We supply robot arms to machine builders, who fit them into their own welding cells. They now ask for a six-axis arc welding robot that arrives with its wire feeder and torch.

1. Volume: 1,500 a year.
2. Payload: 6 kg at the tool flange, which must be ISO 9409-1-40-4-M6.
3. Reach: 1,375 mm from the waist axis to the wrist's bend axis. The waist turns 170 degrees each way.
4. Speed: at least 170 degrees/s on the three main axes and 370 degrees/s on the three wrist axes.
5. Repeatability: ±0.1 mm.
6. Mass: at most 220 kg with feeder and torch, for the builders' hoists.
7. Access: the outer half of the forearm, covers included, passes between fixture posts 200 mm apart.
8. Mounting: existing floor plates have four M16 anchors on a 300 mm square.
9. Welding: 350 A at 60 % duty with 1.2 mm wire, fed at up to 15 m/min.
10. Supply: our cabinet has six 200 V three-phase servo outputs, 24 V brake outputs and 5 V encoder inputs. All lines enter at the foot.
11. Restart: no re-zeroing after two weeks without power.
12. Knocks: a struck torch must stop the robot. A replaced torch must need no new teaching.
13. Customers fix their own hoses and sensors to the arm without drilling it.
14. Environment: indoors, 0 to 45 °C, with spatter and grinding dust.
15. Safety: ISO 10218-1.
16. Cost: works cost of at most 11,000 euros, feeder and torch included.

The maker should have its own machining, sheet metal, painting and assembly, with regular suppliers of castings, forgings, mouldings, rubber, gears, heat treatment, plating, circuit boards, cable sets and drives.

**Design reasoning**

**What 6 kg at full stretch asks**

1. The links are 160 mm from waist to shoulder, 600 mm to the elbow, then 135 mm up and 600 mm along to the bend axis. Reach is 160 + 600 + √(600² + 135²) = 1,375 mm. The flange lies another √(65² + 180²) = 191 mm out, so the payload acts 1.41 m from the shoulder.

2. Each motor is set by its worst pose. Totals with the arm's own weight are estimates, to be tested.

| Axis | Payload alone, N m | Total, N m | Rated, N m | Motor and ratio |
|---|---|---|---|---|
| Shoulder | 59 N × 1.41 m = 83 | 473 | 600 | 1,500 W, 161 |
| Elbow | 59 × 0.81 = 48 | 148 | 270 | 750 W, 141 |
| Roll | 59 × 0.19 = 11 | 18 | 31 | 400 W, 81 |
| Bend | 59 × 0.19 = 11 | 20 | 22 | 100 W, 87 |
| Twist | 59 × 0.16 = 9.4, load at the torch's offset | – | 12.8 | 100 W, 50 |

The level waist lifts nothing. At 170 degrees/s (2.97 rad/s) arm and load hold about 220 J, an estimate. Reaching that in 0.3 s asks 2 × 220 / (2.97 × 0.3) = 494 N m, against a peak of 930 from 750 W and 163:1. Waist and elbow share one motor type, which serves the cost aim.

3. Speed sets the upper limit on ratio. Bend is the tightest: 375 / 6 × 86.7 = 5,420 rpm, and the motor allows 5,500.

**Turning 340 degrees with the cables inside**

4. A motor and solid reducer on the waist axis would be simplest, but the cables would then wrap round the outside. I use a hollow cycloidal reducer with the motor beside the axis, driving a 140-tooth centre gear from a 28-tooth pinion. A steel sleeve of 47 mm bore passes the 14 mm harness and the 20.5 mm welding lead. Each has at least 850 mm between its ties in base and turret, and lies in a loop in the base, which winds and unwinds.

5. The gears stand before the reducer, so their play is divided. The 0.12 mm between teeth gives 0.12 / 87.5 / 32.54 × 1,375 = 0.06 mm at full reach.

6. The gear case is a casting of its own under the turret, because no cutter reaches a motor seat so deep inside.

**An arm hung from one side**

7. A yoke round the shoulder would need a second bearing and a wider casting. The bought reducers have main bearings that carry the arm alone, so the upper arm hangs on the right. Cost decides this.

8. A push rod could move the elbow from a motor at the shoulder. It would take 9.4 kg off the elbow, or 9.4 × 9.81 × 0.6 = 55 N m of 600. It would also add a link with its joints and cut the elbow's swing, so motor and reducer sit at the elbow.

9. Base, gear case and turret are ductile iron, stiff and cheap where weight loads no lifting axis. From the upper arm outward, castings are aluminium A356: each kilogram at the elbow costs 5.9 N m at the shoulder.

10. Bolt friction carries the torque. At the shoulder, 12 × 35 kN × 0.15 × 0.048 m = 3,020 N m against a peak of 1,500. A pilot centres each hub and one diamond pin clocks it. Two round pins beside the pilot would fight it.

**A wrist that passes between posts**

11. Concentric shafts could drive bend and twist from the elbow, but they need bevel gears, whose play reaches the torch. I put the twist motor in the wrist body and its reducer just below. Their 1.33 kg costs about 1.3 N m at the bend axis.

12. The bend motor is a flat type lying across the fork, with a belt under the left cover. The fork is 124 mm wide and each cover adds 23, which makes 170 mm.

13. The wires of bend and twist run through the roll reducer's bore. The twist motor's then coil about 1.3 turns under the right cover before they enter the hollow pivot.

**Wire at welding voltage**

14. A feeder on the floor would push wire along the whole arm. It stands above the elbow, so only the torch cable lies between rolls and torch. The 40 mm roll at 960 degrees/s gives 20 m/min, and 3 N m gives 150 N of pull.

15. The feeder's frame is live. It stands on 25 mm of phenolic laminate, with 8 mm left under each washer, and no screw passes from frame to arm. That protects the arm but not a hand, so the feeder's live parts need an insulating cover before release.

16. The lead has four 16 mm² cores. 350 A at 60 % is 350 × √0.6 = 271 A r.m.s., or 68 A each. Four thin cores bend and twist better than one thick one.

**Knocks, overruns and power cuts**

17. A shock sensor carries the torch clamp and opens a 24 V circuit. Dowels at each face from flange to clamp, and a pin in the torch's keyway, bring the tip back to its place.

18. Each of the six axis motors has a spring-applied brake. Waist, shoulder and elbow also have steel posts with urethane sleeves. A full-speed overrun bends the waist post, so it has a puller thread and leaves through a plugged hole in the turret.

19. Six lithium cells keep the encoder counts. At 1 mA, two weeks takes 0.34 Ah.

**Making 1,500 a year**

- Eight sand castings, seven of them cored; steel dies for the aluminium ones would cost far more than patterns and couldn't form their closed rooms. Draft is mostly 1.5 degrees and stock 3 mm, and some core openings serve as hatches.
- Seven kinds of ABS cover, moulded: the volume pays for the tools. Walls are 2.5 mm, draft 3 degrees, and screws sit in niches.
- Sheet-metal pieces, such as brackets and the feeder's table, are laser cut, and bent where needed. The torch holder's pieces and the feeder's frame are milled.
- Stop posts, pivots, hubs and most torch pieces are turned. The waist gears are hobbed and induction hardened.
- Motors, reducers, belts, bearings, seals, connectors, torch cable, shock sensor and gas valve are bought.
- Customers get two M8 threads on the upper arm, one on the elbow and two M5 on the forearm.

**Putting it together**

1. Press pins into bare pieces, never into a reducer.
2. Build gear case, waist drive and turret as one unit; bolt it to the base and push the sleeve in from below.
3. Fit the shoulder drive, then the upper arm.
4. Build the elbow with its two drives and bolt it on; add forearm tube and fork.
5. Lay the wrist harness, then fit the finished wrist, bend drive and pivot.
6. Thread the main harness and welding lead; wire the connector plate outside the base, then close it.
7. Grease, close the covers, fit feeder and torch, and set each zero with gauge pins.

For service, the waist motor leaves through the turret's rear hatch, and plugs in the elbow free the forearm's wires.

**Check against the brief**

1. Volume: processes suit 1,500.
2. Payload: met by calculation near the flange's centre, on the estimated loads, for all axes but bend. Bend has only 2 N m spare of 22, too little to rest on an estimate: the wrist's real weights must confirm it, or it needs a stronger motor and a larger reducer, as this one is itself rated at about 22 N m. A tool with a distant centre must be lighter. The flange has the standard's holes, 25 mm pilot bore and 50 mm face. In the hub's wall, on a 46 mm circle, the heads of its eight M4 screws would reach 46 + 7 = 53 mm across. They therefore stand behind the face, on a 60 mm circle in the hub's rim, and clear it by (60 - 7 - 50) / 2 = 1.5 mm.
3. Reach: met, 1,375 mm; waist ±170 degrees.
4. Speed: met; 170, 190 and 190 against 170, then 370, 375 and 600 degrees/s against 370.
5. Repeatability: to be tested.
6. Mass: not shown yet. 170 kg is the design figure, and the iron turret may bring it to about 190 kg with cables; the pieces' weights must be added up against the 220 allowed.
7. Access: met, 170 mm between posts 200 mm apart.
8. Mounting: met, four 18 mm holes for M16 on a 300 mm square.
9. Welding: feed met, 20 m/min against 15; heating at 350 A to be tested.
10. Supply: met for the six axes; all sockets are at the back of the foot. The feeder, gas valve and shock sensor also need 24 V outputs, a safety input and inputs for feed encoder and arc voltage, which the cabinet must add. The buyer has yet to agree to that, and to the filler wire's conduit entering at the feeder instead of the foot.
11. Restart: to be tested; two weeks take 0.34 Ah from each cell.
12. Knocks: sensor fitted, though it can't stop the robot until the cabinet has the safety input; return of the tip to be tested.
13. Customer fixings: met, five threads.
14. Environment: to be tested.
15. ISO 10218-1: missed, as a hand can reach the feeder's live parts and the model doesn't have their cover. Still to be worked out is how it opens for the pressure lever, which swings 205 degrees, how it lets motor, wire, torch cable, welding lead and gas hose through, and how it is fixed to the laminate alone. The rest is to be tested.
16. Cost: not costed; suppliers' prices and our hours must be set against the 11,000 euros before release. The one-sided arm, shared motor and sand castings serve it.

Weak spots still open: with the upper arm leaning back, torch or feeder can meet the turret. At the 23 degrees drawn, the controller must hold the elbow between 65 degrees down and 135 up from that pose; the limits at other leans are to be worked out. The roll reducer's seals take up to half its motor's torque, which leaves 42 N m for the 18 needed. Thick places in the elbow casting need sectioning for shrinkage.

design.py (build123d, millimetres) builds the pieces and their assembly, and ends with product, the parts list, where each made piece names the folder of its shop programs. Its other words: bodies: what moves as one, the first standing still; joins: how the copies of a body hold; joints: a tree, each at 0 in the pose drawn; stops: copies that meet at the end of a range; couples: gears, screws, belts and cables; springs: their two ends; cables: drawn only; order: each copy with the way it comes from, and how far; show: about six seconds of the product at work; stands: false if it is held, hung or bolted down; mounted: what a wall, door or bench holds; yearly: how many are made in a year; spec: the ratings, loads, sizes and flows of such a product; drives: what moves each axis; tools: tool points with their payload; unit: two parts of one bought reducer or screw; harnesses: wires and cables with their ends, holds and runs, cut to length. Part 1 of 6:

FILE: design.py
"""Six-axis arc welding robot, 6 kg payload, 1375 mm reach, with wire feeder and torch.

Every link has its own frame on its joint: X forward, Y to the robot's left, Z up in the home pose
(upper arm upright, forearm level, flange down). Castings are drawn as cast and then machined.
"""
import math
from bisect import bisect
from functools import cache
from itertools import accumulate
from typing import NamedTuple

from build123d import *


X, Y, Z = Vector(1, 0, 0), Vector(0, 1, 0), Vector(0, 0, 1)

# ---------------------------------------------------------------- standards
PITCH = {3: 0.5, 4: 0.7, 5: 0.8, 6: 1, 8: 1.25, 10: 1.5, 11: 1, 12: 1.75, 14: 1, 19: 1}  # ISO 261
FINE = (11, 14, 19)  # the torch's threads
TAP_DRILL = {3: 2.5, 4: 3.3, 5: 4.2, 6: 5, 8: 6.8, 10: 8.5, 11: 10, 12: 10.2, 14: 13, 19: 18}
CLEARANCE = {3: 3.4, 4: 4.5, 5: 5.5, 6: 6.6, 8: 9, 10: 11, 12: 13.5}  # ISO 273
COUNTERBORE = {3: 6.5, 4: 8, 5: 10, 6: 11, 8: 15, 10: 18}
CAP_HEAD = {3: (5.5, 2.5), 4: (7, 3), 5: (8.5, 4), 6: (10, 5), 8: (13, 6), 10: (16, 8), 12: (18, 10)}  # ISO 4762: head, key
BUTTON_HEAD = {3: (5.7, 2), 4: (7.6, 2.5), 5: (9.5, 3), 6: (10.5, 4), 8: (14, 5)}  # ISO 7380: head, key
WASHER = {4: (4.3, 12, 1), 6: (6.4, 12, 1.6), 8: (8.4, 16, 1.6), 10: (10.5, 20, 2)}  # ISO 7093 and 7089: bore, outside, thickness
CAPTIVE = "ISO10644"  # cap screw and washer in one
DRAFT, STOCK, LEAD_IN, DRILL_POINT = 1.5, 3, 0.6, 140
PLAY, PRESS, K5 = 0.05, 0.04, 0.005  # on the diameter, off or on the shaft; k5 is a bearing's seat
PIN_PLAY, SLOT_FLOAT = 0.03, 0.5  # across the lands of a diamond pin or the flanks of a dowel's slot; each way along that slot
DIAMOND_LAND, DIAMOND_WIDTH = 0.2, 0.75  # as shares of the pin's diameter
P6 = {3: 0.009, 4: 0.016, 5: 0.016, 6: 0.016, 8: 0.02, 10: 0.02}  # ISO 286, middle of the band: a diamond pin's shank over its H7 hole
COVER_WALL, COVER_DRAFT, SCALLOP = 2.5, 3, 4.6


class Holes(NamedTuple):
    """Like holes. kind: drill, tap, ream, spot (flat drill), pocket (milled), seat (a fit with a lead-in), cone (a seal's lead-in) or groove (a ring of that width).
    They open toward way; lead is how much metal may stand above their points, and angle is the drill's point."""
    name: str
    kind: str
    points: list
    way: Vector
    d: float
    depth: float
    lead: float = 0
    angle: int = DRILL_POINT
    width: float = 0


class Slot(NamedTuple):
    """An end mill's cut from start to end, in a face that looks toward way."""
    name: str
    start: tuple
    end: tuple
    way: Vector
    width: float
    depth: float


class Dowels(NamedTuple):
    """Like dowels ISO 2338, their middles on points of a joint face. They are pressed into the piece whose face looks toward way.
    With relief they are diamond pins, which only clock: their free half is ground back along that line, on which the joint's pilot or round dowel lies."""
    name: str
    points: list
    way: Vector
    d: int
    length: int
    relief: Vector | None = None

    def reamed(self, side=1, angle=DRILL_POINT):
        return Holes(self.name, "ream", self.points, self.way * side, self.d, self.length / 2 + 0.5, angle=angle)

    def hole_and_slot(self):
        """What takes a pair in the other piece: a reamed hole for the first, and a slot along their line for the second"""
        first, second = map(Vector, self.points)
        hole, step = self.reamed(-1)._replace(points=[first]), (second - first).normalized() * SLOT_FLOAT
        return hole, Slot(self.name, second - step, second + step, hole.way, self.d + PIN_PLAY, hole.depth)


class DowelPair(NamedTuple):
    """A round dowel that locates, and a diamond pin that clocks."""
    dowel: Dowels
    diamond: Dowels

    def reamed(self, side=1, angle=DRILL_POINT):
        return self.dowel.reamed(side, angle)._replace(points=self.dowel.points + self.diamond.points)


class Screws(NamedTuple):
    """Like screws: their heads bear on points and look toward way; grip is what they clamp."""
    name: str
    points: list
    way: Vector
    d: int
    length: int
    grip: float
    standard: str = "ISO4762"

    def clear(self, lead=0):
        return Holes(self.name, "drill", self.points, self.way, CLEARANCE[self.d], self.grip + 0.5, lead)

    def sunk(self, lead):
        return Holes(self.name, "spot", self.points, self.way, COUNTERBORE[self.d], 0, lead)

    def under_washers(self):
        t = WASHER[self.d][2]
        return self._replace(points=[Vector(p) - self.way * t for p in self.points], grip=self.grip - t)

    def washer_seats(self, lead):
        return self.under_washers().sunk(lead)._replace(d=WASHER[self.d][1] + 2)

    def tapped(self, through=0):
        mouths = [Vector(p) - self.way * self.grip for p in self.points]
        return Holes(self.name, "tap", mouths, self.way, self.d, (through or self.length - self.grip) + 2 * PITCH[self.d])


class Turned(NamedTuple):
    """A turned shape along Z: (diameter, z) outside and inside, z rising; edge is the chamfer of its corners."""
    outside: list
    inside: list = []
    edge: float = 0.5


class Band(NamedTuple):
    """A stretch of a turned shape's outside that is threaded or knurled."""
    d: float
    start: float
    end: float


class Motor(NamedTuple):
    """AC servo motor with brake and absolute encoder: flange face at z = 0, shaft toward +Z, sockets toward +X."""
    name: str
    grams: int
    side: int
    flange: int
    pcd: int
    screw: int
    pilot: int
    shaft: tuple  # diameter, length
    lengths: tuple  # stator, brake, encoder
    plug: str
    thread: tuple = ()  # in the end of a keyed shaft: diameter, depth; a shaft without it has a flat


class Reducer(NamedTuple):
    """Reducer with its own output bearing: back of the case flange at z = 0, output toward +Z."""
    name: str
    grams: int
    back: tuple  # spigot: diameter, length
    flange: tuple  # diameter, thickness
    body: tuple  # diameter, end
    output: tuple  # diameter, start, face, bore
    case_bolts: tuple  # circle, count, thread
    output_bolts: tuple
    bearings: tuple  # section, then each one's middle
    input: tuple  # diameter, start, end, diameter of its cam or sun gear
    dowel: tuple  # its hole in the output: circle, diameter, length of the pin
    seals: tuple = ()  # O-rings on the output's face: bore, cord


class Stop(NamedTuple):
    """A steel post pressed into a casting, with a urethane sleeve at its top and a thread for a puller."""
    d: int
    sunk: int
    height: int
    sleeve: tuple  # diameter, length

    def post(self):
        return Turned([(self.d + PRESS, -self.sunk), (self.d + PRESS, self.height)], edge=1)

    def puller(self):
        return [Holes("Puller", "tap", [(0, 0, self.height)], Z, 8, 10)]

    def socket(self, *places):
        return Holes("Stop seat", "seat", [p.position for p in places], toward(places[0], Z), self.d, self.sunk)


def seat(origin, way, across=None):
    """A place whose Z looks along way."""
    return Plane(origin, across or (Y if abs(way.X) > 0.9 else X), way).location


def ring(centre, way, pcd, count, start=None):
    """Points on a bolt circle; they straddle its first axis unless start is given."""
    first = 180 / count if start is None else start
    return [(seat(centre, way) * Rot(0, 0, first + 360 * k / count) * Pos(pcd / 2, 0)).position for k in range(count)]


def spot(place, *point):
    return (place * Pos(*point)).position


def toward(place, way):
    return spot(place, *way) - place.position


def polar(length, angle):
    """A step in the side view, at an angle up from forward."""
    return Vector(length * math.cos(math.radians(angle)), 0, length * math.sin(math.radians(angle)))


def within(place, *holes):
    """Holes of a link, in the coordinates of the piece that stands at place."""
    back = place.inverse()
    return [h._replace(points=[spot(back, *p) for p in h.points], way=toward(back, h.way)) for h in holes]


def bolt_circle(name, place, z, side, pattern, length, grip):
    """Screws round the Z of a motor's or reducer's place, their heads at z and looking to that side of it."""
    pcd, count, d = pattern
    return Screws(name, [spot(place, *p) for p in ring((0, 0, z), Z, pcd, count)], toward(place, Z * side), d, length, grip)


def motor_screws(name, motor, place, length):
    return bolt_circle(name, place, -motor.flange, -1, (motor.pcd, 4, motor.screw), length, motor.flange)


def case_screws(name, reducer, place, length, extra=0):
    return bolt_circle(name, place, reducer.flange[1], 1, reducer.case_bolts, length, reducer.flange[1] + extra)


def output_screws(name, reducer, place, length, grip):
    return bolt_circle(name, place, reducer.output[2] + grip, 1, reducer.output_bolts, length, grip)


def captive(screws):
    """The same screws, each with a hardened washer that cannot fall off."""
    t = WASHER[screws.d][2]
    return screws._replace(points=[Vector(p) + screws.way * t for p in screws.points], grip=screws.grip + t, standard=CAPTIVE)


def on_circle(place, z, pcd, *angles):
    return [spot(place * Rot(0, 0, a), pcd / 2, 0, z) for a in angles]


def output_dowel(name, reducer, place):
    """The pilot centres a link on its reducer and a diamond pin clocks it. The pin is pressed into the bare link, which spares the reducer's bearings"""
    pcd, d, length = reducer.dowel
    return Dowels(name, on_circle(place, reducer.output[2], pcd, 0), toward(place, -Z), d, length, toward(place, X))


def dowel_pair(name, points, way, d, length):
    first, second = map(Vector, points)
    return DowelPair(Dowels(f"{name} dowel", [first], way, d, length), Dowels(f"{name} diamond pin", [second], way, d, length, (second - first).normalized()))


def draw_bolt(name, motor, motor_place, reducer, place, length):
    """It draws the floor of the input's keyed bore onto the end of the motor's shaft."""
    head = spot(place, 0, 0, reducer.input[2])
    return Screws(name, [head], toward(place, Z), motor.thread[0], length, round((head - spot(motor_place, 0, 0, motor.shaft[1])).length))


def grease_port(place, depth, d=6):
    mouth, way = [place.position], toward(place, Z)
    return [Holes("Grease way", "drill", mouth, way, TAP_DRILL[d], depth, 1, 118), Holes("Grease port", "tap", mouth, way, d, 1.5 * d, 1)]


def zero_hole(point, way, depth=5):
    """Each joint has one in both its links; at the axis's zero they line up, and a gauge's pins enter both"""
    return Holes("Zero hole", "ream", [point], way, 4, depth, 1, 118)


# ---------------------------------------------------------------- skeleton
SHOULDER_X, SHOULDER_Z, UPPER_ARM, ELBOW_RISE, FOREARM_LENGTH = 160, 430, 600, 135, 600
WRIST_OFFSET, FLANGE_DROP = 65, 180
LEAN = 23
FEEDER_RISE, FEEDER_TILT = 345, 19
TORCH_X, TORCH_Z, TORCH_TILT = 161, -142, 10

BASE = TURRET = Rot(0, 0, 180)
ARM = TURRET * Pos(SHOULDER_X, 0, SHOULDER_Z) * Rot(0, -LEAN, 0)
ELBOW = ARM * Pos(0, 0, UPPER_ARM)
FOREARM = ELBOW * Pos(0, 0, ELBOW_RISE)
WRIST = FOREARM * Pos(FOREARM_LENGTH, 0, 0)
TOOL = WRIST * Pos(WRIST_OFFSET, 0, -FLANGE_DROP)
FEEDER_AT = Pos(0, 0, FEEDER_RISE) * Rot(0, -FEEDER_TILT, 0)
TORCH_AT = Pos(TORCH_X, 0, TORCH_Z) * Rot(0, TORCH_TILT, 0)
FEEDER, TORCH = ELBOW * FEEDER_AT, TOOL * TORCH_AT
SHOULDER = Vector(SHOULDER_X, 0, SHOULDER_Z)

# ---------------------------------------------------------------- motors, reducers, gears and belts
SERVO = "AC servo motor 200 V {} with shaft seal, 24 V brake and absolute encoder"  # 3000 rpm rated, 5500 at most
MOTOR_1500 = Motor(SERVO.format("1500 W 4.77 Nm"), 5400, 100, 10, 115, 8, 95, (19, 55), (118, 36, 32), "Mega-Fit 2x3", (5, 13))
MOTOR_750 = Motor(SERVO.format("750 W 2.39 Nm"), 3100, 80, 8, 90, 5, 70, (19, 35), (86, 36, 26), "Mini-Fit 2x3", (5, 13))
MOTOR_400 = Motor(SERVO.format("400 W 1.27 Nm"), 1700, 60, 6, 70, 4, 50, (14, 30), (76, 37, 22), "Mini-Fit 2x3", (5, 10))
MOTOR_FLAT = Motor(SERVO.format("100 W 0.32 Nm, flat,"), 800, 60, 6, 70, 4, 50, (8, 25), (38, 22, 18), "Micro-Fit 2x3")
MOTOR_100 = Motor(SERVO.format("100 W 0.32 Nm"), 650, 40, 6, 46, 4, 30, (8, 25), (50, 33, 18), "Micro-Fit 2x3", (3, 8))
MOTOR_PILOT, SHAFT_FLAT, SOCKET_FACE, SOCKET_PITCH = 3, 0.5, 0.25, 0.36  # the last two as shares of the motor's side
KEY = {19: (6, 2.5, 2.8), 14: (5, 2, 2.3), 12: (4, 1.5, 1.8), 8: (3, 1.2, 1.4)}  # DIN 6885 by shaft: width, height above the shaft, depth in the hub
PLUG = {"Mega-Fit 2x3": (18.4, 13, 11), "Mini-Fit 2x3": (13.8, 9.6, 9), "Mini-Fit 2x4": (18, 9.6, 9), "Micro-Fit 2x3": (9.9, 6.9, 6), "Micro-Fit 2x1": (3.9, 6.9, 6),
        "JST GH 7": (10, 4.2, 3), "M8 3": (5, 5, 7)}
ENCODER_PLUG, FEED_PLUG = "JST GH 7", "Mini-Fit 2x4"
WAIST_REDUCER = Reducer("hollow cycloidal reducer RV-50C, 32.54:1", 14600, (182, 14), (222, 20), (182, 46), (150, -12, 50, 55), (208, 8, 8), (118, 9, 10), (12, 0, 34), (84 - PLAY, -18, 18, 96),
                        (118, 8, 20), ((95, 2), (136, 2)))
SHOULDER_REDUCER = Reducer("cycloidal reducer RV-60N, 161:1", 8900, (150, 22), (183, 20), (150, 41), (124, -20, 45, 20), (168, 16, 8), (96, 12, 10), (12, -6, 30), (32, -38, 34, 18),
                           (54, 10, 24), ((72, 2),))
ELBOW_REDUCER = Reducer("cycloidal reducer RV-42N, 141:1", 6300, (130, 20), (159, 18), (130, 36), (108, -18, 40, 20), (145, 16, 6), (84, 12, 8), (10, -6, 27), (30, -33, 30, 18),
                        (44, 10, 24), ((62, 2),))
ROLL_REDUCER = Reducer("sealed hollow strain wave reducer, size 25, 50:1", 2100, (85, 8), (110, 20), (94, 24), (85, 1, 32, 30), (102, 12, 4), (70, 8, 5), (6, 13), (38, -39, 28, 58),
                       (70, 5, 12))
BEND_REDUCER = Reducer("strain wave reducer CSF-17-80 with input shaft", 750, (48, 1), (79, 8), (63, 33), (38, 1, 36, 10), (71, 6, 4), (27, 6, 5), (4, 22), (8, -18, 16, 32),
                       (29, 3, 8), ((15, 1.5),))
TWIST_REDUCER = Reducer("strain wave reducer CSF-17-50-2UH", 680, (48, 5), (79, 8), (63, 33), (38, 1, 36, 10), (71, 6, 4), (27, 6, 5), (4, 22), (16, -10, 16, 32),
                        BEND_REDUCER.dowel, BEND_REDUCER.seals)
LOOSE_INPUT = (SHOULDER_REDUCER, ELBOW_REDUCER, TWIST_REDUCER)  # their input gear or wave generator is carried by the motor's shaft alone
WAIST_RATIO, SHOULDER_RATIO, ELBOW_RATIO, ROLL_RATIO, BEND_RATIO, TWIST_RATIO = 32.54, 161, 141, 50, 80, 50
SEAL_CORD, SEAL_GROOVE, SEAL_Z = 2, (2.7, 1.6), -3.5  # O-ring on each cycloidal reducer's spigot
MOTOR_CORD, MOTOR_GROOVE = 1.5, (2, 1.2)  # O-ring round the pilot of each motor that closes a grease room
MODULE, GEAR_TEETH, PINION_TEETH, BACKLASH = 1.25, 140, 28, 0.06
GEAR_CENTRES = MODULE * (GEAR_TEETH + PINION_TEETH) / 2
BELT_PITCH, BELT_WIDTH, BELT_BACK, BELT_LINE, GROOVE = 5, 9, 1.5, 0.57, (3.2, 2.2)  # HTD 5M
MOTOR_PULLEY_TEETH, ROLL_PULLEY_TEETH, BEND_PULLEY_TEETH = 24, 39, 26
PULLEY_HUB, PULLEY_FACE = 7, 11
ROLL_CENTRES, ROLL_BELT_ANGLE, BEND_CENTRES = 82.9, 25, 167.5  # belts of 325 and 460


def motor_seal(motor, place):
    return Holes("Motor seal", "pocket", [place.position], toward(place, -Z), motor.pilot + 2 * MOTOR_GROOVE[0], MOTOR_GROOVE[1])


def output_grooves(reducer, place):
    """The grooves for the O-rings that seal a link on its reducer's output."""
    sizes = {SEAL_CORD: SEAL_GROOVE, MOTOR_CORD: MOTOR_GROOVE}
    return [Holes("Seal groove", "groove", [spot(place, 0, 0, reducer.output[2])], toward(place, -Z), bore + cord, sizes[cord][1], width=sizes[cord][0]) for bore, cord in reducer.seals]


def pulley_d(teeth):
    return round(teeth * BELT_PITCH / math.pi - 2 * BELT_LINE, 2)


# ---------------------------------------------------------------- cable ways
HARNESS_Y, LEAD_Y = -158, -190  # the planes in which the harness and the welding lead cross shoulder and elbow
HARNESS_D, LEAD_D, FOREARM_WIRES_D, WRIST_WIRES_D, FEEDER_WIRES_D, VALVE_WIRES_D = 14, 20.5, 7.5, 6, 7, 5
FITTING_Y, FITTING_BEND, FITTING_NOSE, FITTING_TUBE, FITTING_BORE, FITTING_PITCH, FITTING_BOSS = -90, 48, 16, 32, 26, 48, 33
STAY_T, STAY_FOOT, SHORT_STAY, LONG_STAY, STAY_WIDTH = 4, 26, 120, 230, 30


def fitting_at(x, z, angle):
    return seat((x, FITTING_Y, z), -Y, polar(1, angle))


def fitting_screws(name, *places):
    return Screws(name, [spot(p, 0, s * FITTING_PITCH / 2, 5) for p in places for s in (-1, 1)], -Y, 5, 16, 5)


def clamp_screws(name, *places):
    return Screws(name, [spot(p, s * 13, 0, 2) for p in places for s in (-1, 1)], toward(places[0], Z), 4, 8, 2, "ISO7380")


def stay_points(place, z):
    return [spot(place, 18, y, z) for y in (-8, 8)]


def cover_screws(name, place, spots):
    return Screws(name, [spot(place, x, y, COVER_WALL) for x, y, *_ in spots], toward(place, Z), 4, 10, COVER_WALL)


# ---------------------------------------------------------------- base
BASE_R, BASE_TOP, BASE_WALL, DECK_UNDER, DECK_TOP = 170, 157, 9, 92, 106
FOOT_PITCH, FOOT_HOLE, FOOT_T, FOOT_R = 300, 18, 20, 30  # four M16 anchors on a 300 square
BOX_BACK, BOX_HALF, BOX_TOP, TUNNEL = -230, 122, 112, (100, 14, 88)  # tunnel: half width, floor, roof
WAIST_Z, GEAR_CASE_TOP, GEAR_CASE_PARTING, GEAR_ROOM_TOP, DRUM_R, RELIEF = 160, 212, 204, 190, 180, (116, 169, 196)
WAIST_AT = seat((0, 0, WAIST_Z), -Z)
WAIST_MOTOR_AT = seat((-GEAR_CENTRES, 0, GEAR_CASE_TOP), -Z, Y)
CARRIER_Z = WAIST_Z - WAIST_REDUCER.output[2]
# The drive's 930 N m bends the waist's post by 135 MPa. A full-speed overrun of 220 J squeezes the sleeve and bends the post 3 mm at 59 kN, a third of what shears it.
WAIST_STOP, STOP_R, WAIST_LUG = Stop(20, 40, 29, (30, 24)), 150, 20
WAIST_STOP_AT = Pos(STOP_R, 0, BASE_TOP)
SLEEVE_AT = Pos(0, 0, DECK_UNDER)
SLEEVE = Turned([(84, -5), (84, 0), (55 - PLAY, 0), (55 - PLAY, 124)], [(58, -5), (50, -1.5), (47, 4), (47, 118), (51, 124)], 1)  # flared, so that no edge chafes the cables
SLEEVE_GROOVE = (55 - 2 * SEAL_GROOVE[1], 9, SEAL_GROOVE[0])  # root diameter, start, width; its O-ring seals in the base, below the joint that the grease well crosses
PLATE_T, PLATE_SIZE, PLATE_Z = 4, (232, 100), 54
PLATE_AT = seat((BOX_BACK, 0, PLATE_Z), -X, -Y)
SOCKETS_AT = [PLATE_AT * Pos(x, 0, PLATE_T) for x in (-76, -8)]  # 57 wide over their levers
SOCKET_CUT, SOCKET_HOLES, SOCKET_FLANGE = (35, 64), (32, 83), 5.5  # bulkhead housing, size 10 B
WELD_SOCKET_AT, GAS_INLET_AT, FEEDER_SOCKET_AT = (PLATE_AT * Pos(x, y, PLATE_T) for x, y in ((80, 12), (80, -22), (43, 16)))
BASE_STAYS_AT = [seat((BOX_BACK, y, 46), X, -Z) for y in (42, -52)]  # for the harness and for the welding lead
FEET = [(sx * FOOT_PITCH / 2, sy * FOOT_PITCH / 2, FOOT_T) for sx, sy in ((1, 1), (-1, 1), (-1, -1), (1, -1))]
CARRIER_BOLTS = output_screws("Waist carrier bolt", WAIST_REDUCER, WAIST_AT, 35, CARRIER_Z - DECK_UNDER)
WAIST_DOWEL = output_dowel("Waist dowel", WAIST_REDUCER, WAIST_AT)
WAIST_DRAIN = Rot(0, 0, -80)  # between two carrier bolts; old grease leaves here, under the reducer
WAIST_DRAIN_AT, GREASE_WELL = WAIST_DRAIN * seat((167, 0, 101), X), Holes("Grease well", "drill", [spot(WAIST_DRAIN, 41, 0, CARRIER_Z)], Z, 8, 9)
SLEEVE_SCREWS = Screws("Sleeve screw", ring((0, 0, DECK_UNDER - 5), Z, 71, 4), -Z, 5, 12, 5)
PLATE_SCREWS = Screws("Connector plate screw", [spot(PLATE_AT, x, y, PLATE_T) for x in (-109, 109) for y in (-41, 0, 41)], -X, 5, 12, PLATE_T)
SOCKET_SCREWS = Screws("Socket screw", [spot(p, sx * SOCKET_HOLES[0] / 2, sy * SOCKET_HOLES[1] / 2, SOCKET_FLANGE) for p in SOCKETS_AT for sx in (-1, 1) for sy in (-1, 1)], -X, 4, 10, SOCKET_FLANGE)
BASE_STAY_SCREWS = Screws("Base stay screw", [p for place in BASE_STAYS_AT for p in stay_points(place, -PLATE_T)], -X, 4, 8, PLATE_T, "ISO7380")
EARTH_AT, EARTH_WASHER, LUG_T = seat((-118, 62, DECK_UNDER), -Z), (5.3, 10, 0.6), 1  # DIN 6798 A
EARTH_SCREW = Screws("Earth screw", [spot(EARTH_AT, 0, 0, EARTH_WASHER[2] + LUG_T)], -Z, 5, 10, EARTH_WASHER[2] + LUG_T)
FLOOR_D, FLOOR_T, FLOOR_EAR, FLOOR_RECESS = 328, 3, 17, 6.5  # a sunk plate, on which the cables' loops glide
FLOOR_AT = Pos(0, 0, FLOOR_RECESS - FLOOR_T)
FLOOR_SCREWS = Screws("Base floor screw", ring(FLOOR_AT.position, Z, 336, 4, 53), -Z, 5, 10, FLOOR_T, "ISO7380")
DRAINS, CASE_DRAINS = (on_circle(Pos(), 0, 280, 45, 135, a, 315) for a in (225, 255))  # in the base's deck and the gear case; the fixture's screws pass through them too
BASE_DRAINS, GEAR_CASE_DRAINS = ([Holes("Drain", "drill", [p + Z * z for p in points], Z, 6.6, 18)] for points, z in ((DRAINS, DECK_TOP), (CASE_DRAINS, GEAR_CASE_TOP - 5)))
BASE_HOLES = [
    Holes("Carrier pilot", "seat", [(0, 0, CARRIER_Z + 3)], Z, WAIST_REDUCER.output[0], 3),
    Holes("Sleeve bore", "seat", [(0, 0, CARRIER_Z)], Z, 55, 24),
    Holes("Under the deck", "pocket", [(0, 0, DECK_UNDER)], -Z, 140, 0, STOCK),
    Holes("O-ring lead-in", "cone", [(0, 0, DECK_UNDER)], -Z, 55, 2.5, angle=60),
    Holes("Floor recess", "pocket", [(0, 0, 0)], -Z, FLOOR_D + 2, FLOOR_RECESS),
    Holes("Floor ear", "pocket", [(p.X, p.Y, 0) for p in FLOOR_SCREWS.points], -Z, FLOOR_EAR + 5, FLOOR_RECESS), FLOOR_SCREWS.tapped(),
    Holes("Locating pin", "ream", [(x, x, 0) for x in (-129, 129)], -Z, 10, 12),
    Holes("Earth face", "spot", [EARTH_AT.position], -Z, 36, 0, STOCK),
    Holes("Anchor", "spot", FEET, Z, 36, 0, STOCK), Holes("Anchor", "drill", [(x, y, 0) for x, y, _ in FEET], -Z, FOOT_HOLE, FOOT_T + STOCK),
    Holes(CARRIER_BOLTS.name, "drill", CARRIER_BOLTS.tapped().points, Z, CLEARANCE[10], CARRIER_BOLTS.grip + 1),
    Holes("Screw relief", "drill", [(BOX_BACK, p.Y, p.Z) for p in SOCKET_SCREWS.points], -X, 5, 2, angle=118),
    *output_grooves(WAIST_REDUCER, WAIST_AT), WAIST_DOWEL.reamed(), GREASE_WELL,
    SLEEVE_SCREWS.tapped(), PLATE_SCREWS.tapped(), WAIST_STOP.socket(WAIST_STOP_AT), EARTH_SCREW.tapped(16)]
BASE_PORTS = [*grease_port(WAIST_DRAIN_AT, 126, 12), zero_hole((0, -166, BASE_TOP - 9), -Y)]

# ---------------------------------------------------------------- waist gearing
GEAR_AT = Pos(0, 0, WAIST_Z - WAIST_REDUCER.input[1]) * Rot(0, 0, 180 / GEAR_TEETH)
GEAR_BEARING, GEAR_SHOULDER = (90, 115, 13), 9.8  # 61818; the gear's lower bearing is in the reducer and locates it, this one slides in the gear case
GEAR_BEARING_AT, GEAR_HUB_TOP = GEAR_AT * Pos(0, 0, GEAR_SHOULDER), GEAR_SHOULDER + GEAR_BEARING[2]
GEAR = Turned([(MODULE * (GEAR_TEETH + 2), -3), (MODULE * (GEAR_TEETH + 2), 9.5), (96, 9.5), (96, GEAR_SHOULDER), (GEAR_BEARING[0] + 3 * K5, GEAR_SHOULDER), (GEAR_BEARING[0] + 3 * K5, GEAR_HUB_TOP)],
              [(84, -3), (84, 0), (58, 0), (58, 7), (82, 7), (82, GEAR_HUB_TOP)], 0.3)
PINION_AT = WAIST_MOTOR_AT * Pos(0, 0, MOTOR_750.shaft[1])
PINION = Turned([(28, -30), (28, -15), (MODULE * (PINION_TEETH + 2), -15), (MODULE * (PINION_TEETH + 2), 0)], [(19, -30), (19, 0)], 0.3)
GEAR_SCREWS = bolt_circle("Centre gear screw", GEAR_AT, 7, 1, (72, 6, 5), 16, 7)
PINION_SCREW = Screws("Pinion screw", [spot(PINION_AT, 0, 0, 2)], -Z, 5, 12, 2, "ISO7380")
WAIST_CASE_BOLTS = case_screws("Waist case bolt", WAIST_REDUCER, WAIST_AT, 35)
WAIST_MOTOR_SCREWS = motor_screws("Waist motor screw", MOTOR_750, WAIST_MOTOR_AT, 16)
TURRET_BOLTS = Screws("Turret bolt", ring((0, 0, GEAR_CASE_TOP - 14), Z, 286, 6), -Z, 10, 30, 14)
TURRET_DOWELS = Dowels("Turret dowel", ring((0, 0, GEAR_CASE_TOP), Z, 286, 2, 60), Z, 10, 24)
TURRET_DOWEL_HOLE, TURRET_SLOT = TURRET_DOWELS.hole_and_slot()
LIP_SEAL, LIP_SEAL_OVERSIZE = (55, 68, 8), 0.3  # DIN 3760
WAIST_NIPPLE_AT, WAIST_VENT_AT, VENT_R = seat((-DRUM_R, 0, 180), -X), seat((DRUM_R, 0, GEAR_CASE_PARTING), X), 85
STOP_HATCH_AT, STOP_HATCH = Rot(0, 0, 225) * Pos(STOP_R, 0, GEAR_CASE_TOP), 34  # turned over the waist's post, this hole shows it and lets it out
GEAR_CASE_HOLES = [
    Holes("Reducer pilot", "seat", [(0, 0, WAIST_Z)], -Z, WAIST_REDUCER.back[0], GEAR_ROOM_TOP - WAIST_Z),
    Holes("Seal seat", "seat", [(0, 0, GEAR_CASE_TOP)], Z, LIP_SEAL[1], LIP_SEAL[2]),
    Holes("Bearing seat", "seat", [(0, 0, GEAR_ROOM_TOP)], -Z, GEAR_BEARING[1], 11), Holes("Inner ring's room", "pocket", [(0, 0, GEAR_ROOM_TOP + 11)], -Z, 108, 1),
    Holes("Sleeve way", "pocket", [(0, 0, GEAR_CASE_TOP - LIP_SEAL[2])], Z, 60, 3),
    Holes("Stop hatch", "pocket", [STOP_HATCH_AT.position], Z, STOP_HATCH, 22),
    motor_seal(MOTOR_750, WAIST_MOTOR_AT), Holes("Motor pilot", "seat", [spot(WAIST_MOTOR_AT, 0, 0, MOTOR_GROOVE[1])], Z, MOTOR_750.pilot, 4 - MOTOR_GROOVE[1]),
    Holes("Pinion room", "pocket", [WAIST_MOTOR_AT.position - Z * 4], Z, 44, 39),
    TURRET_DOWELS.reamed()._replace(depth=17),
    WAIST_CASE_BOLTS.tapped(), WAIST_MOTOR_SCREWS.tapped(), TURRET_BOLTS.sunk(2), TURRET_BOLTS.clear(),
    *grease_port(WAIST_NIPPLE_AT, 56), Holes("Vent", "drill", [(VENT_R, 0, GEAR_ROOM_TOP)], -Z, 5, 15), *grease_port(WAIST_VENT_AT, DRUM_R - VENT_R + 3, 10),
    zero_hole((0, 1 - DRUM_R, WAIST_Z + 9), -Y)]

# ---------------------------------------------------------------- turret
# The gear case under it is a casting of its own, as no cutter reaches a motor seat so deep
# z, back, front, right, left, fullness (left, right), parting
TURRET_ROWS = [(226, -168, 170, -68, 160, (2.2, 4), 0), (260, -166, 180, -64, 138, (2.6, 4.5), 0), (300, -163, 200, -59, 108, (3.2, 5), 0),
               (350, -161, 218, -57, 85, (4, 5), 0), (410, -160, 222, -57, 81, (4.5, 5), 0), (470, -160, 205, -57, 81, (4.5, 5), 0), (530, -160, 160, -57, 81, (4.5, 5), 0)]
TURRET_WALL, TURRET_TOP, TURRET_ROOF, TURRET_FLOOR, TURRET_RIM, TURRET_LAND = 7, 520, 506, 241, 236, 90
BARREL_R, BARREL_BORE, BARREL_RIGHT, BARREL_LEFT, SHOULDER_MOTOR_Y = 100, 78, -60, 85, -15
SHOULDER_AT = seat(SHOULDER + Y * BARREL_RIGHT, -Y)
SHOULDER_MOTOR_AT = seat(SHOULDER + Y * SHOULDER_MOTOR_Y, -Y, -X)
SHOULDER_DOME_AT, SHOULDER_DOME = seat(SHOULDER + Y * BARREL_LEFT, Y), (94, 36, 118)  # radius, straight part, height
SHOULDER_DOME_SPOTS = [tuple(p) for p in ring((0, 0, 0), Z, 176, 4)]
HATCH_AT, HATCH, HATCH_WINDOW = seat((-162, 10, 385), -X, -Y), (120, 236, 16), (88, 196)  # the waist motor comes out through it
HATCH_SPOTS = [(x, y) for x in (-53, 53) for y in (-85, 0, 85)]
TURRET_STAY_AT = Pos(36, 0, GEAR_CASE_TOP)
HARNESS_OUT_AT, LEAD_OUT_AT = fitting_at(-34, 284, 38), fitting_at(56, 284, 58)
BOSS_HOLLOW_R, BOSS_END_WALL = 25, 18  # the bosses of these two fittings are cored out from inside
# A lug on the upper arm meets one post just past each end of the range, on a lever of 112: 13 kN at the drive's peak, and 60 kN after 9 mm in an overrun of 200 J.
SHOULDER_STOP, SHOULDER_STOP_R, STOP_BOSS = Stop(36, 25, 20, (60, 19)), 135, 30
SHOULDER_STOPS_AT = [seat(SHOULDER + polar(SHOULDER_STOP_R, a) + Y * BARREL_RIGHT, -Y) for a in (214.5, 260.5)]
LIFT_AT, LIFT_BLOCK, EYE_PITCH = Pos(-16, 44, TURRET_TOP), (64, 78, 40), 46
BATTERY_AT, BATTERY_BOX, BATTERY_LEG = seat((20, -50, 610), Y, -X), (200, 90, 32), (-76, 40)  # leg: back and front edge
BATTERY_SPOTS = [(x, y) for x in (-94, 94) for y in (-24, 24)]
BOARD, BOARD_RISE, BOARD_SPOTS = (164, 72, 1.6), 8, [(x, y) for x in (-76, 76) for y in (-30, 30)]
CELL_SPOTS, CELL_PEGS, CELL_PEG_D = [(x, 31) for x in range(-55, 56, 22)], [(6, -2.75), (-6, -49.23)], 2.64  # AA holders Keystone 2460, from their plus pins
BATTERY_WAY = (62, -30, TURRET_TOP)
SHOULDER_CASE_BOLTS = case_screws("Shoulder case bolt", SHOULDER_REDUCER, SHOULDER_AT, 35)
SHOULDER_MOTOR_SCREWS = motor_screws("Shoulder motor screw", MOTOR_1500, SHOULDER_MOTOR_AT, 20)
SHOULDER_DRAW_BOLT = draw_bolt("Shoulder draw bolt", MOTOR_1500, SHOULDER_MOTOR_AT, SHOULDER_REDUCER, SHOULDER_AT, 35)
SHOULDER_DOME_SCREWS = cover_screws("Shoulder dome screw", SHOULDER_DOME_AT, SHOULDER_DOME_SPOTS)
HATCH_SCREWS = cover_screws("Turret cover screw", HATCH_AT, HATCH_SPOTS)
TURRET_STAY_SCREWS = Screws("Turret stay screw", stay_points(TURRET_STAY_AT, STAY_T), Z, 4, 10, STAY_T)
TURRET_FITTING_SCREWS = fitting_screws("Turret fitting screw", HARNESS_OUT_AT, LEAD_OUT_AT)
LIFT_SCREWS = Screws("Lifting block screw", [spot(LIFT_AT, x, 0, LIFT_BLOCK[2] - 11) for x in (-18, 18)], Z, 10, 45, LIFT_BLOCK[2] - 11)
BATTERY_FOOT_SCREWS = Screws("Battery bracket screw", [(x, -31, TURRET_TOP + PLATE_T) for x in (-62, 28)], Z, 6, 14, PLATE_T)
BATTERY_COVER_SCREWS = cover_screws("Battery cover screw", BATTERY_AT, BATTERY_SPOTS)._replace(length=6)
BOARD_SCREWS = Screws("Board screw", [spot(BATTERY_AT, x, y, BOARD_RISE - PLATE_T + BOARD[2]) for x, y in BOARD_SPOTS], Y, 3, 6, BOARD[2])
GEAR_CASE_HOLES.append(TURRET_STAY_SCREWS.tapped())


def tapped_from_behind(screws, wall):
    """A motor's threads, cut through its wall from the reducer's side."""
    return Holes(screws.name, "tap", [p - screws.way * wall for p in screws.tapped().points], -screws.way, screws.d, wall + STOCK + 2 * PITCH[screws.d])


def fitting_holes(screws, depth, *places):
    return [Holes("Cable way", "pocket", [p.position for p in places], -Y, FITTING_BORE + 2, depth), screws.tapped()]


TURRET_HOLES = [
    Holes("Reducer face", "pocket", [SHOULDER_AT.position], -Y, 2 * BARREL_R + 6, 0, STOCK),
    Holes("Reducer pilot", "seat", [SHOULDER_AT.position], -Y, SHOULDER_REDUCER.back[0], 27),
    Holes("Motor pilot", "seat", [spot(SHOULDER_AT, 0, 0, -27)], -Y, MOTOR_1500.pilot, 22),
    Holes("Motor face", "pocket", [SHOULDER_MOTOR_AT.position], Y, 138, 0, STOCK), motor_seal(MOTOR_1500, SHOULDER_MOTOR_AT),
    Holes("Dome face", "pocket", [SHOULDER_DOME_AT.position], Y, 2 * BARREL_R + 2, 0, 8),
    Holes("Stop face", "pocket", [p.position for p in SHOULDER_STOPS_AT], -Y, 2 * STOP_BOSS + 4, 0, STOCK + 1), SHOULDER_STOP.socket(*SHOULDER_STOPS_AT),
    Holes("Stop hatch", "pocket", [STOP_HATCH_AT.position], -Z, STOP_HATCH, 31),
    Holes("Fitting face", "pocket", [HARNESS_OUT_AT.position, LEAD_OUT_AT.position], -Y, 2 * FITTING_BOSS + 2, 0, STOCK),
    Holes("Battery lead way", "drill", [BATTERY_WAY], Z, 16, 16),
    SHOULDER_CASE_BOLTS.tapped(), SHOULDER_MOTOR_SCREWS.tapped(), SHOULDER_DOME_SCREWS.tapped(13), HATCH_SCREWS.tapped(),
    TURRET_BOLTS.tapped(), TURRET_DOWEL_HOLE,
    LIFT_SCREWS.tapped(), BATTERY_FOOT_SCREWS.tapped(14),
    *fitting_holes(TURRET_FITTING_SCREWS, 42, HARNESS_OUT_AT, LEAD_OUT_AT)]
# Grease goes in behind the shoulder's and the elbow's reducer, passes through it, and leaves by the plug in the upper arm's hub.
SHOULDER_NIPPLE_AT = seat(SHOULDER + Y * -36 + polar(BARREL_R - 1, 67.5), polar(1, 67.5), Y)
TURRET_PORTS = [*grease_port(SHOULDER_NIPPLE_AT, 26), zero_hole(SHOULDER + (BARREL_R - 1.5, BARREL_RIGHT + 8, 0), X)]

# ---------------------------------------------------------------- upper arm
ARM_INNER, ARM_OUTER, ARM_PARTING, ARM_WALL = -82, -140, -118, 10
ARM_HALF_WIDTHS = [(10, 92), (70, 85), (130, 79), (220, 77), (320, 76), (420, 74), (500, 74), (590, 78)]  # z, half width
ARM_ROWS = [(z, -w, w, ARM_OUTER - STOCK, ARM_INNER, (4.5, 6), ARM_PARTING) for z, w in ARM_HALF_WIDTHS]
ARM_ROOM, ARM_WINDOWS = (-60, 60, 118, 496), (252, 368)
LOWER_HUB, UPPER_HUB = (102, -63, 94, -100), (89, -73, 82, -105)  # radius, rim, radius and floor of the hollow over the reducer
ELBOW_RIGHT = -70
ELBOW_AT = seat((0, ELBOW_RIGHT, 0), -Y)
ARM_HEAD_AT, ARM_FOOT_AT = Pos(0, 0, UPPER_ARM) * ELBOW_AT, seat((0, BARREL_RIGHT, 0), -Y)
ARM_COVER_AT, ARM_COVER = seat((8, ARM_OUTER, 310), -Y), (104, 280, 42)
ARM_COVER_SPOTS = [(x, y) for x in (-46, 46) for y in (-100, 100)]
ARM_CLAMPS_AT = [seat((0, ARM_OUTER, z), -Y, Z) for z in (200, 420)]
LEAD_CLAMPS_AT = [seat((-57, ARM_OUTER, z), -Y, Z) for z in (240, 400)]
ARM_LUG = (-45, 45, 76, 129)  # on the inner side, as high as the hub's rim; the feed motor passes its end
ARM_DRAINS_AT, ARM_EARTH_AT = [seat((0, ARM_OUTER, z), -Y) for z in (0, UPPER_ARM)], seat((30, ARM_OUTER, 310), -Y)
# Hardened washers spread 35 kN (M10) and 22 kN (M8) to 160 MPa on the casting.
SHOULDER_OUTPUT_BOLTS = captive(output_screws("Shoulder output bolt", SHOULDER_REDUCER, ARM_FOOT_AT, 40, 22))
ELBOW_OUTPUT_BOLTS = captive(output_screws("Elbow output bolt", ELBOW_REDUCER, ARM_HEAD_AT, 35, 20))
SHOULDER_DOWEL, ELBOW_DOWEL = output_dowel("Shoulder dowel", SHOULDER_REDUCER, ARM_FOOT_AT), output_dowel("Elbow dowel", ELBOW_REDUCER, ARM_HEAD_AT)
ARM_EARTH_SCREW = EARTH_SCREW._replace(name="Arm earth screw", points=[spot(ARM_EARTH_AT, 0, 0, EARTH_SCREW.grip)], way=-Y)
ARM_COVER_SCREWS = cover_screws("Arm cover screw", ARM_COVER_AT, ARM_COVER_SPOTS)
ARM_CLAMP_SCREWS = clamp_screws("Arm clamp screw", *ARM_CLAMPS_AT, *LEAD_CLAMPS_AT)
ARM_SPARE_SCREWS = Screws("Arm accessory screw", [(x, ARM_INNER - 5, 302) for x in (-54, 54)], Y, 8, 10, 0, "ISO7380")
ARM_HOLES = [
    Holes("Shoulder land", "pocket", [spot(ARM_FOOT_AT, 0, 0, 42)], Y, 156, 0, STOCK),
    Holes("Shoulder pilot", "seat", [spot(ARM_FOOT_AT, 0, 0, 42)], Y, SHOULDER_REDUCER.output[0], 3),
    Holes("Elbow land", "pocket", [spot(ARM_HEAD_AT, 0, 0, 37)], Y, 136, 0, STOCK),
    Holes("Elbow pilot", "seat", [spot(ARM_HEAD_AT, 0, 0, 37)], Y, ELBOW_REDUCER.output[0], 3),
    *output_grooves(SHOULDER_REDUCER, ARM_FOOT_AT), *output_grooves(ELBOW_REDUCER, ARM_HEAD_AT), SHOULDER_DOWEL.reamed(), ELBOW_DOWEL.reamed(),
    SHOULDER_OUTPUT_BOLTS.washer_seats(13), SHOULDER_OUTPUT_BOLTS.under_washers().clear(), ELBOW_OUTPUT_BOLTS.washer_seats(10), ELBOW_OUTPUT_BOLTS.under_washers().clear(),
    *(h for place in ARM_DRAINS_AT for h in grease_port(place, 36)), ARM_EARTH_SCREW.tapped(11),
    ARM_COVER_SCREWS.tapped(13), ARM_CLAMP_SCREWS.tapped(17), ARM_SPARE_SCREWS.sunk(6), ARM_SPARE_SCREWS.tapped()]
ELBOW_ZERO = polar(1, 200)
ARM_ZEROS = [zero_hole((LOWER_HUB[0] - 1, LOWER_HUB[1] - 8, 0), X, 8), zero_hole(ELBOW_ZERO * (UPPER_HUB[0] - 1) + (0, UPPER_HUB[1] - 6, UPPER_ARM), ELBOW_ZERO, 8)]

# ---------------------------------------------------------------- elbow housing
ELBOW_BACK, ELBOW_FRONT, ELBOW_CREASE, ELBOW_TOP, ELBOW_SIDES, ELBOW_WALL = -122, 165, 74, 272, (-67, 85), 7
CHEEK, CHEEK_LEFT = [(0, 0, 89), (118, 84, 28), (-92, 84, 28)], 71  # circles round which the lower part is drawn
ELBOW_MOTOR_Y, ELBOW_MOUTH, NOSE_R, NOSE_X, ROLL_X = -32, 57, 66, 172, 146
TOP_WINDOW, BACK_WINDOW = (-98, 128, -46, 71), (104, 212, -40, 58)
ELBOW_MOTOR_AT = seat((0, ELBOW_MOTOR_Y, 0), -Y, Z)
ELBOW_DOME_AT, ELBOW_DOME = seat((0, 74, 0), Y), (71, 22, 76)
ELBOW_DOME_SPOTS = [tuple(p) for p in ring((0, 0, 0), Z, 130, 4)]
ROLL_AT = seat((ROLL_X, 0, ELBOW_RISE), X)
ROLL_BELT_AT = seat((114, 0, ELBOW_RISE), X) * Rot(0, 0, 90 - ROLL_BELT_ANGLE)  # X looks at the motor; the teeth start at z = 0
ROLL_MOTOR_AT = seat(spot(ROLL_BELT_AT, ROLL_CENTRES, 0, -18), X, -Y)
ROLL_MOTOR_PULLEY_AT = ROLL_MOTOR_AT * Pos(0, 0, 18)
# The motor's plate slides on its bracket along the belt's line of centres; a spring balance in its eye sets the tension
ROLL_PLATE = [(-31, -30, 4), (-24, -44, 4), (-10, -44, 4), (0, -31, 4), (31, -31, 6), (51, -4, 6), (54, 22, 6), (2, 55, 6), (-31, 55, 6)]
ROLL_BRACKET = [(-31, -36, 4), (31, -36, 4), *ROLL_PLATE[5:]]
ROLL_PLATE_T, ROLL_PLATE_SPOTS, ROLL_PLATE_EYE, ROLL_TAKE_UP = 5, [(41, 10), (-14, 42)], (-17, -36), 4
ROLL_LEDGE = ELBOW_TOP - 8
HARNESS_IN_AT = fitting_at(124, 192, 246)
# The upper arm's flanks meet this post just past each end of the range: 8 kN at the drive's peak, and 16 kN in an overrun of 50 J.
ELBOW_STOP, ELBOW_STOP_AT = Stop(36, 25, 38, (60, 34)), seat(polar(146, 42.5) + Y * (ARM_INNER + 2), -Y)
BACK_COVER_AT, BACK_COVER = seat((ELBOW_BACK, 9, 158), -X, -Y), (124, 134)
ELBOW_STAY_AT = seat((ELBOW_BACK, 0, ELBOW_RISE - 3), X, -Z)
GLAND_AT = BACK_COVER_AT * Pos(30, 34, PLATE_T)
TABLE_T, TABLE, TABLE_SKIRT, TABLE_LIP = 4, (-146, 197, -78, 97), 44, 56
WEDGE, WEDGE_FOOT = (-62, 118, -58, 70), (-72, 113)
ELBOW_CASE_BOLTS = case_screws("Elbow case bolt", ELBOW_REDUCER, ELBOW_AT, 30)
ELBOW_MOTOR_SCREWS = motor_screws("Elbow motor screw", MOTOR_750, ELBOW_MOTOR_AT, 20)
ELBOW_DRAW_BOLT = draw_bolt("Elbow draw bolt", MOTOR_750, ELBOW_MOTOR_AT, ELBOW_REDUCER, ELBOW_AT, 45)
ELBOW_DOME_SCREWS = cover_screws("Elbow dome screw", ELBOW_DOME_AT, ELBOW_DOME_SPOTS)
ROLL_CASE_SCREWS = case_screws("Roll case screw", ROLL_REDUCER, ROLL_AT, 30)
ROLL_MOTOR_SCREWS = motor_screws("Roll motor screw", MOTOR_400, ROLL_MOTOR_AT, 10)
ROLL_PLATE_SCREWS = captive(Screws("Roll plate screw", [spot(ROLL_MOTOR_AT, x, y, 0) for x, y in ROLL_PLATE_SPOTS], -X, 6, 12, ROLL_PLATE_T))
ROLL_BRACKET_SCREWS = Screws("Roll bracket screw", [(138, ROLL_MOTOR_AT.position.Y + y, ROLL_LEDGE + PLATE_T) for y in (-10, 10)], Z, 5, 12, PLATE_T, "ISO7380")
ELBOW_FITTING_SCREWS = fitting_screws("Elbow fitting screw", HARNESS_IN_AT)
BACK_COVER_SCREWS = Screws("Back cover screw", [spot(BACK_COVER_AT, x, y, PLATE_T) for x in (-54, 54) for y in (-59, 59)], -X, 4, 12, PLATE_T)
ELBOW_STAY_SCREWS = Screws("Elbow stay screw", stay_points(ELBOW_STAY_AT, -PLATE_T), -X, 4, 8, PLATE_T, "ISO7380")
TABLE_SCREWS = Screws("Table screw", [(x, y, ELBOW_TOP + TABLE_T) for x in (-106, 148) for y in (-56, 75)], Z, 6, 14, TABLE_T)
ELBOW_SPARE_SCREW = Screws("Elbow accessory screw", [(-62, ELBOW_SIDES[1] - 1, 182)], Y, 8, 10, 0, "ISO7380")
ELBOW_PADS = [(37, 144, 26, 44), (-62, 150, 26, 44), (108, 182, 16, 28)]  # raised lands on the left side

ELBOW_HOLES = [
    Holes("Reducer face", "pocket", [ELBOW_AT.position], -Y, 182, 0, STOCK),
    Holes("Reducer pilot", "seat", [ELBOW_AT.position], -Y, ELBOW_REDUCER.back[0], 21),
    Holes("Motor pilot", "seat", [spot(ELBOW_AT, 0, 0, -26)], -Y, MOTOR_750.pilot, 16),
    Holes("Stop face", "pocket", [ELBOW_STOP_AT.position], -Y, 2 * STOP_BOSS + 4, 0, STOCK), ELBOW_STOP.socket(ELBOW_STOP_AT),
    Holes("Dome face", "pocket", [ELBOW_DOME_AT.position], Y, 152, 0, 8),
    Holes("Motor face", "pocket", [ELBOW_MOTOR_AT.position], Y, 108, 0, STOCK), motor_seal(MOTOR_750, ELBOW_MOTOR_AT),
    Holes("Roll reducer room", "pocket", [(NOSE_X, 0, ELBOW_RISE)], X, ROLL_REDUCER.flange[0] + 2, NOSE_X - ROLL_X),
    Holes("Roll reducer pilot", "seat", [ROLL_AT.position], X, ROLL_REDUCER.back[0], 17),
    Holes("Bracket ledge", "pocket", [(130, ROLL_MOTOR_AT.position.Y, ELBOW_TOP)], Z, 60, ELBOW_TOP - ROLL_LEDGE),
    ELBOW_CASE_BOLTS.tapped(), tapped_from_behind(ELBOW_MOTOR_SCREWS, 12), ELBOW_DOME_SCREWS.tapped(11), ROLL_CASE_SCREWS.tapped(15),
    ROLL_BRACKET_SCREWS.tapped(11), BACK_COVER_SCREWS.tapped(13), TABLE_SCREWS.tapped(),
    ELBOW_SPARE_SCREW.sunk(2), ELBOW_SPARE_SCREW.tapped(), *fitting_holes(ELBOW_FITTING_SCREWS, 32, HARNESS_IN_AT)]
ELBOW_NIPPLE_AT = seat(Y * -48.5 + polar(CHEEK[0][2] - 1.2, 247.5), polar(1, 247.5), Y)
ELBOW_PORTS = [*grease_port(ELBOW_NIPPLE_AT, 29), zero_hole(ELBOW_ZERO * (CHEEK[0][2] - 1.5) + Y * -52, ELBOW_ZERO), zero_hole((NOSE_X - 7, 0, ELBOW_RISE - NOSE_R + 1), -Z)]

# ---------------------------------------------------------------- forearm
TUBE_START, TUBE_END, TUBE_R, TUBE_WAIST, TUBE_ROOM, WIRE_WAY = 174, 335, 63, 55, 47, 50
FORK_SPIGOT, FORK_R, FORK_SIDE, FORK_GAP, FORK_THROAT, FORK_TAIL, FORK_SEAT = (90, 3), 62, 62, 46, 478, 440, 53
FORK_RECESS, FORK_WALL_X, FORK_PLUG = 49, 349, 84
FORK_RELIEF = 0.3  # the fork seats on its spigot's end, where the screws are; its shoulder stands this far off the tube's rim
FORK_COVER = (59, 23)  # radius, height
FORK_COVERS_AT = [seat(((FORK_TAIL + FOREARM_LENGTH) / 2, s * FORK_SIDE, 0), Y * s) for s in (1, -1)]
FORK_COVER_SPOTS = [(x, y) for x in (-58, 58) for y in (-55, 55)] + [(-135, 0), (135, 0)]
BEND_AT = seat((FOREARM_LENGTH, FORK_SEAT + BEND_REDUCER.flange[1], 0), -Y)
BEND_MOTOR_AT = seat((FOREARM_LENGTH - BEND_CENTRES, FORK_SEAT, 0), Y, -X)
BEND_BELT_AT = seat((FOREARM_LENGTH, 69.5, 0), Y, -X)
BEND_MOTOR_PULLEY_AT = BEND_MOTOR_AT * Pos(0, 0, BEND_BELT_AT.position.Y - FORK_SEAT)
BEND_PLATE_AT, BEND_PLATE = seat((FORK_TAIL, FORK_SEAT, 0), Y), (91, 4)
PIVOT_AT = seat((FOREARM_LENGTH, -FORK_SEAT, 0), Y)
PIVOT_SEAT, PIVOT_FLOAT = 48, 0.4  # its bearing centres the pivot on the reducer's axis before its screws are tightened
SHIELD_GAP = 0.3  # the pivot's collar stands this far off the outer ring, and keeps spatter from its seal
PIVOT = Turned([(72, -4), (72, 0), (PIVOT_SEAT - PIVOT_FLOAT, 0), (PIVOT_SEAT - PIVOT_FLOAT, 7), (45, 7), (45, 10 - SHIELD_GAP), (32, 10 - SHIELD_GAP), (30, 10),
                (25 + K5, 10), (25 + K5, 22)], [(36, -4), (19, 5), (19, 22)])
FORK_CLAMP_AT, FORK_CLAMP_RISE = seat((514, -FORK_SEAT, 0), -Y), 16
GUARD_AT, GUARD = seat((ROLL_X + ROLL_REDUCER.output[2], 0, 0), X), Turned([(27, -78), (27, -3.5), (29.8, -3.5), (29.8, 0), (55, 0), (55, 2)], [(22, -78), (22, 2)])
ROLL_OUTPUT_SCREWS = output_screws("Roll output screw", ROLL_REDUCER, seat((ROLL_X, 0, 0), X), 20, 11)
FORK_SCREWS = Screws("Fork screw", ring((FORK_WALL_X, 0, 0), X, 70, 8, 0), X, 5, 25, FORK_WALL_X - TUBE_END + FORK_SPIGOT[1])
ROLL_DOWEL = output_dowel("Roll dowel", ROLL_REDUCER, seat((ROLL_X, 0, 0), X))
FORK_DOWEL = Dowels("Fork dowel", ring((TUBE_END - FORK_SPIGOT[1], 0, 0), X, 80, 1, 10), X, 4, 12)
TUBE_PAD_AT, TUBE_PAD = seat((252, TUBE_WAIST + 2, 0), Y), (16, 44)  # a raised land on the left side
TUBE_SPARE_SCREWS = Screws("Forearm accessory screw", [spot(TUBE_PAD_AT, 0, y, 0) for y in (-14, 14)], Y, 5, 10, 0, "ISO7380")
TUBE_PORTS = [TUBE_SPARE_SCREWS.tapped(13), zero_hole((TUBE_START + 7, 0, -TUBE_R), -Z)]
BEND_ZERO = polar(55, -20)
BEND_CASE_SCREWS = bolt_circle("Bend case screw", BEND_AT, 0, -1, BEND_REDUCER.case_bolts, 14, BEND_REDUCER.flange[1])
BEND_MOTOR_SCREWS = motor_screws("Bend motor screw", MOTOR_FLAT, BEND_MOTOR_AT, 10)
BEND_PLATE_SCREWS = Screws("Bend plate screw", [spot(BEND_PLATE_AT, 0, y, BEND_PLATE[1]) for y in (-39, 39)], Y, 4, 12, BEND_PLATE[1])
PIVOT_SCREWS = bolt_circle("Pivot screw", PIVOT_AT, -4, -1, (61, 4, 4), 10, 4)
FORK_CLAMP_SCREWS = clamp_screws("Fork clamp screw", FORK_CLAMP_AT)
LEFT_COVER_SCREWS = cover_screws("Left fork cover screw", FORK_COVERS_AT[0], FORK_COVER_SPOTS)
RIGHT_COVER_SCREWS = cover_screws("Right fork cover screw", FORK_COVERS_AT[1], FORK_COVER_SPOTS)
TUBE_BACK_FACE = Holes("Screw land", "pocket", [(ROLL_OUTPUT_SCREWS.points[0].X, 0, 0)], X, 82, 0, 6)
FORK_BACK_FACE = TUBE_BACK_FACE._replace(points=[(FORK_WALL_X, 0, 0)])
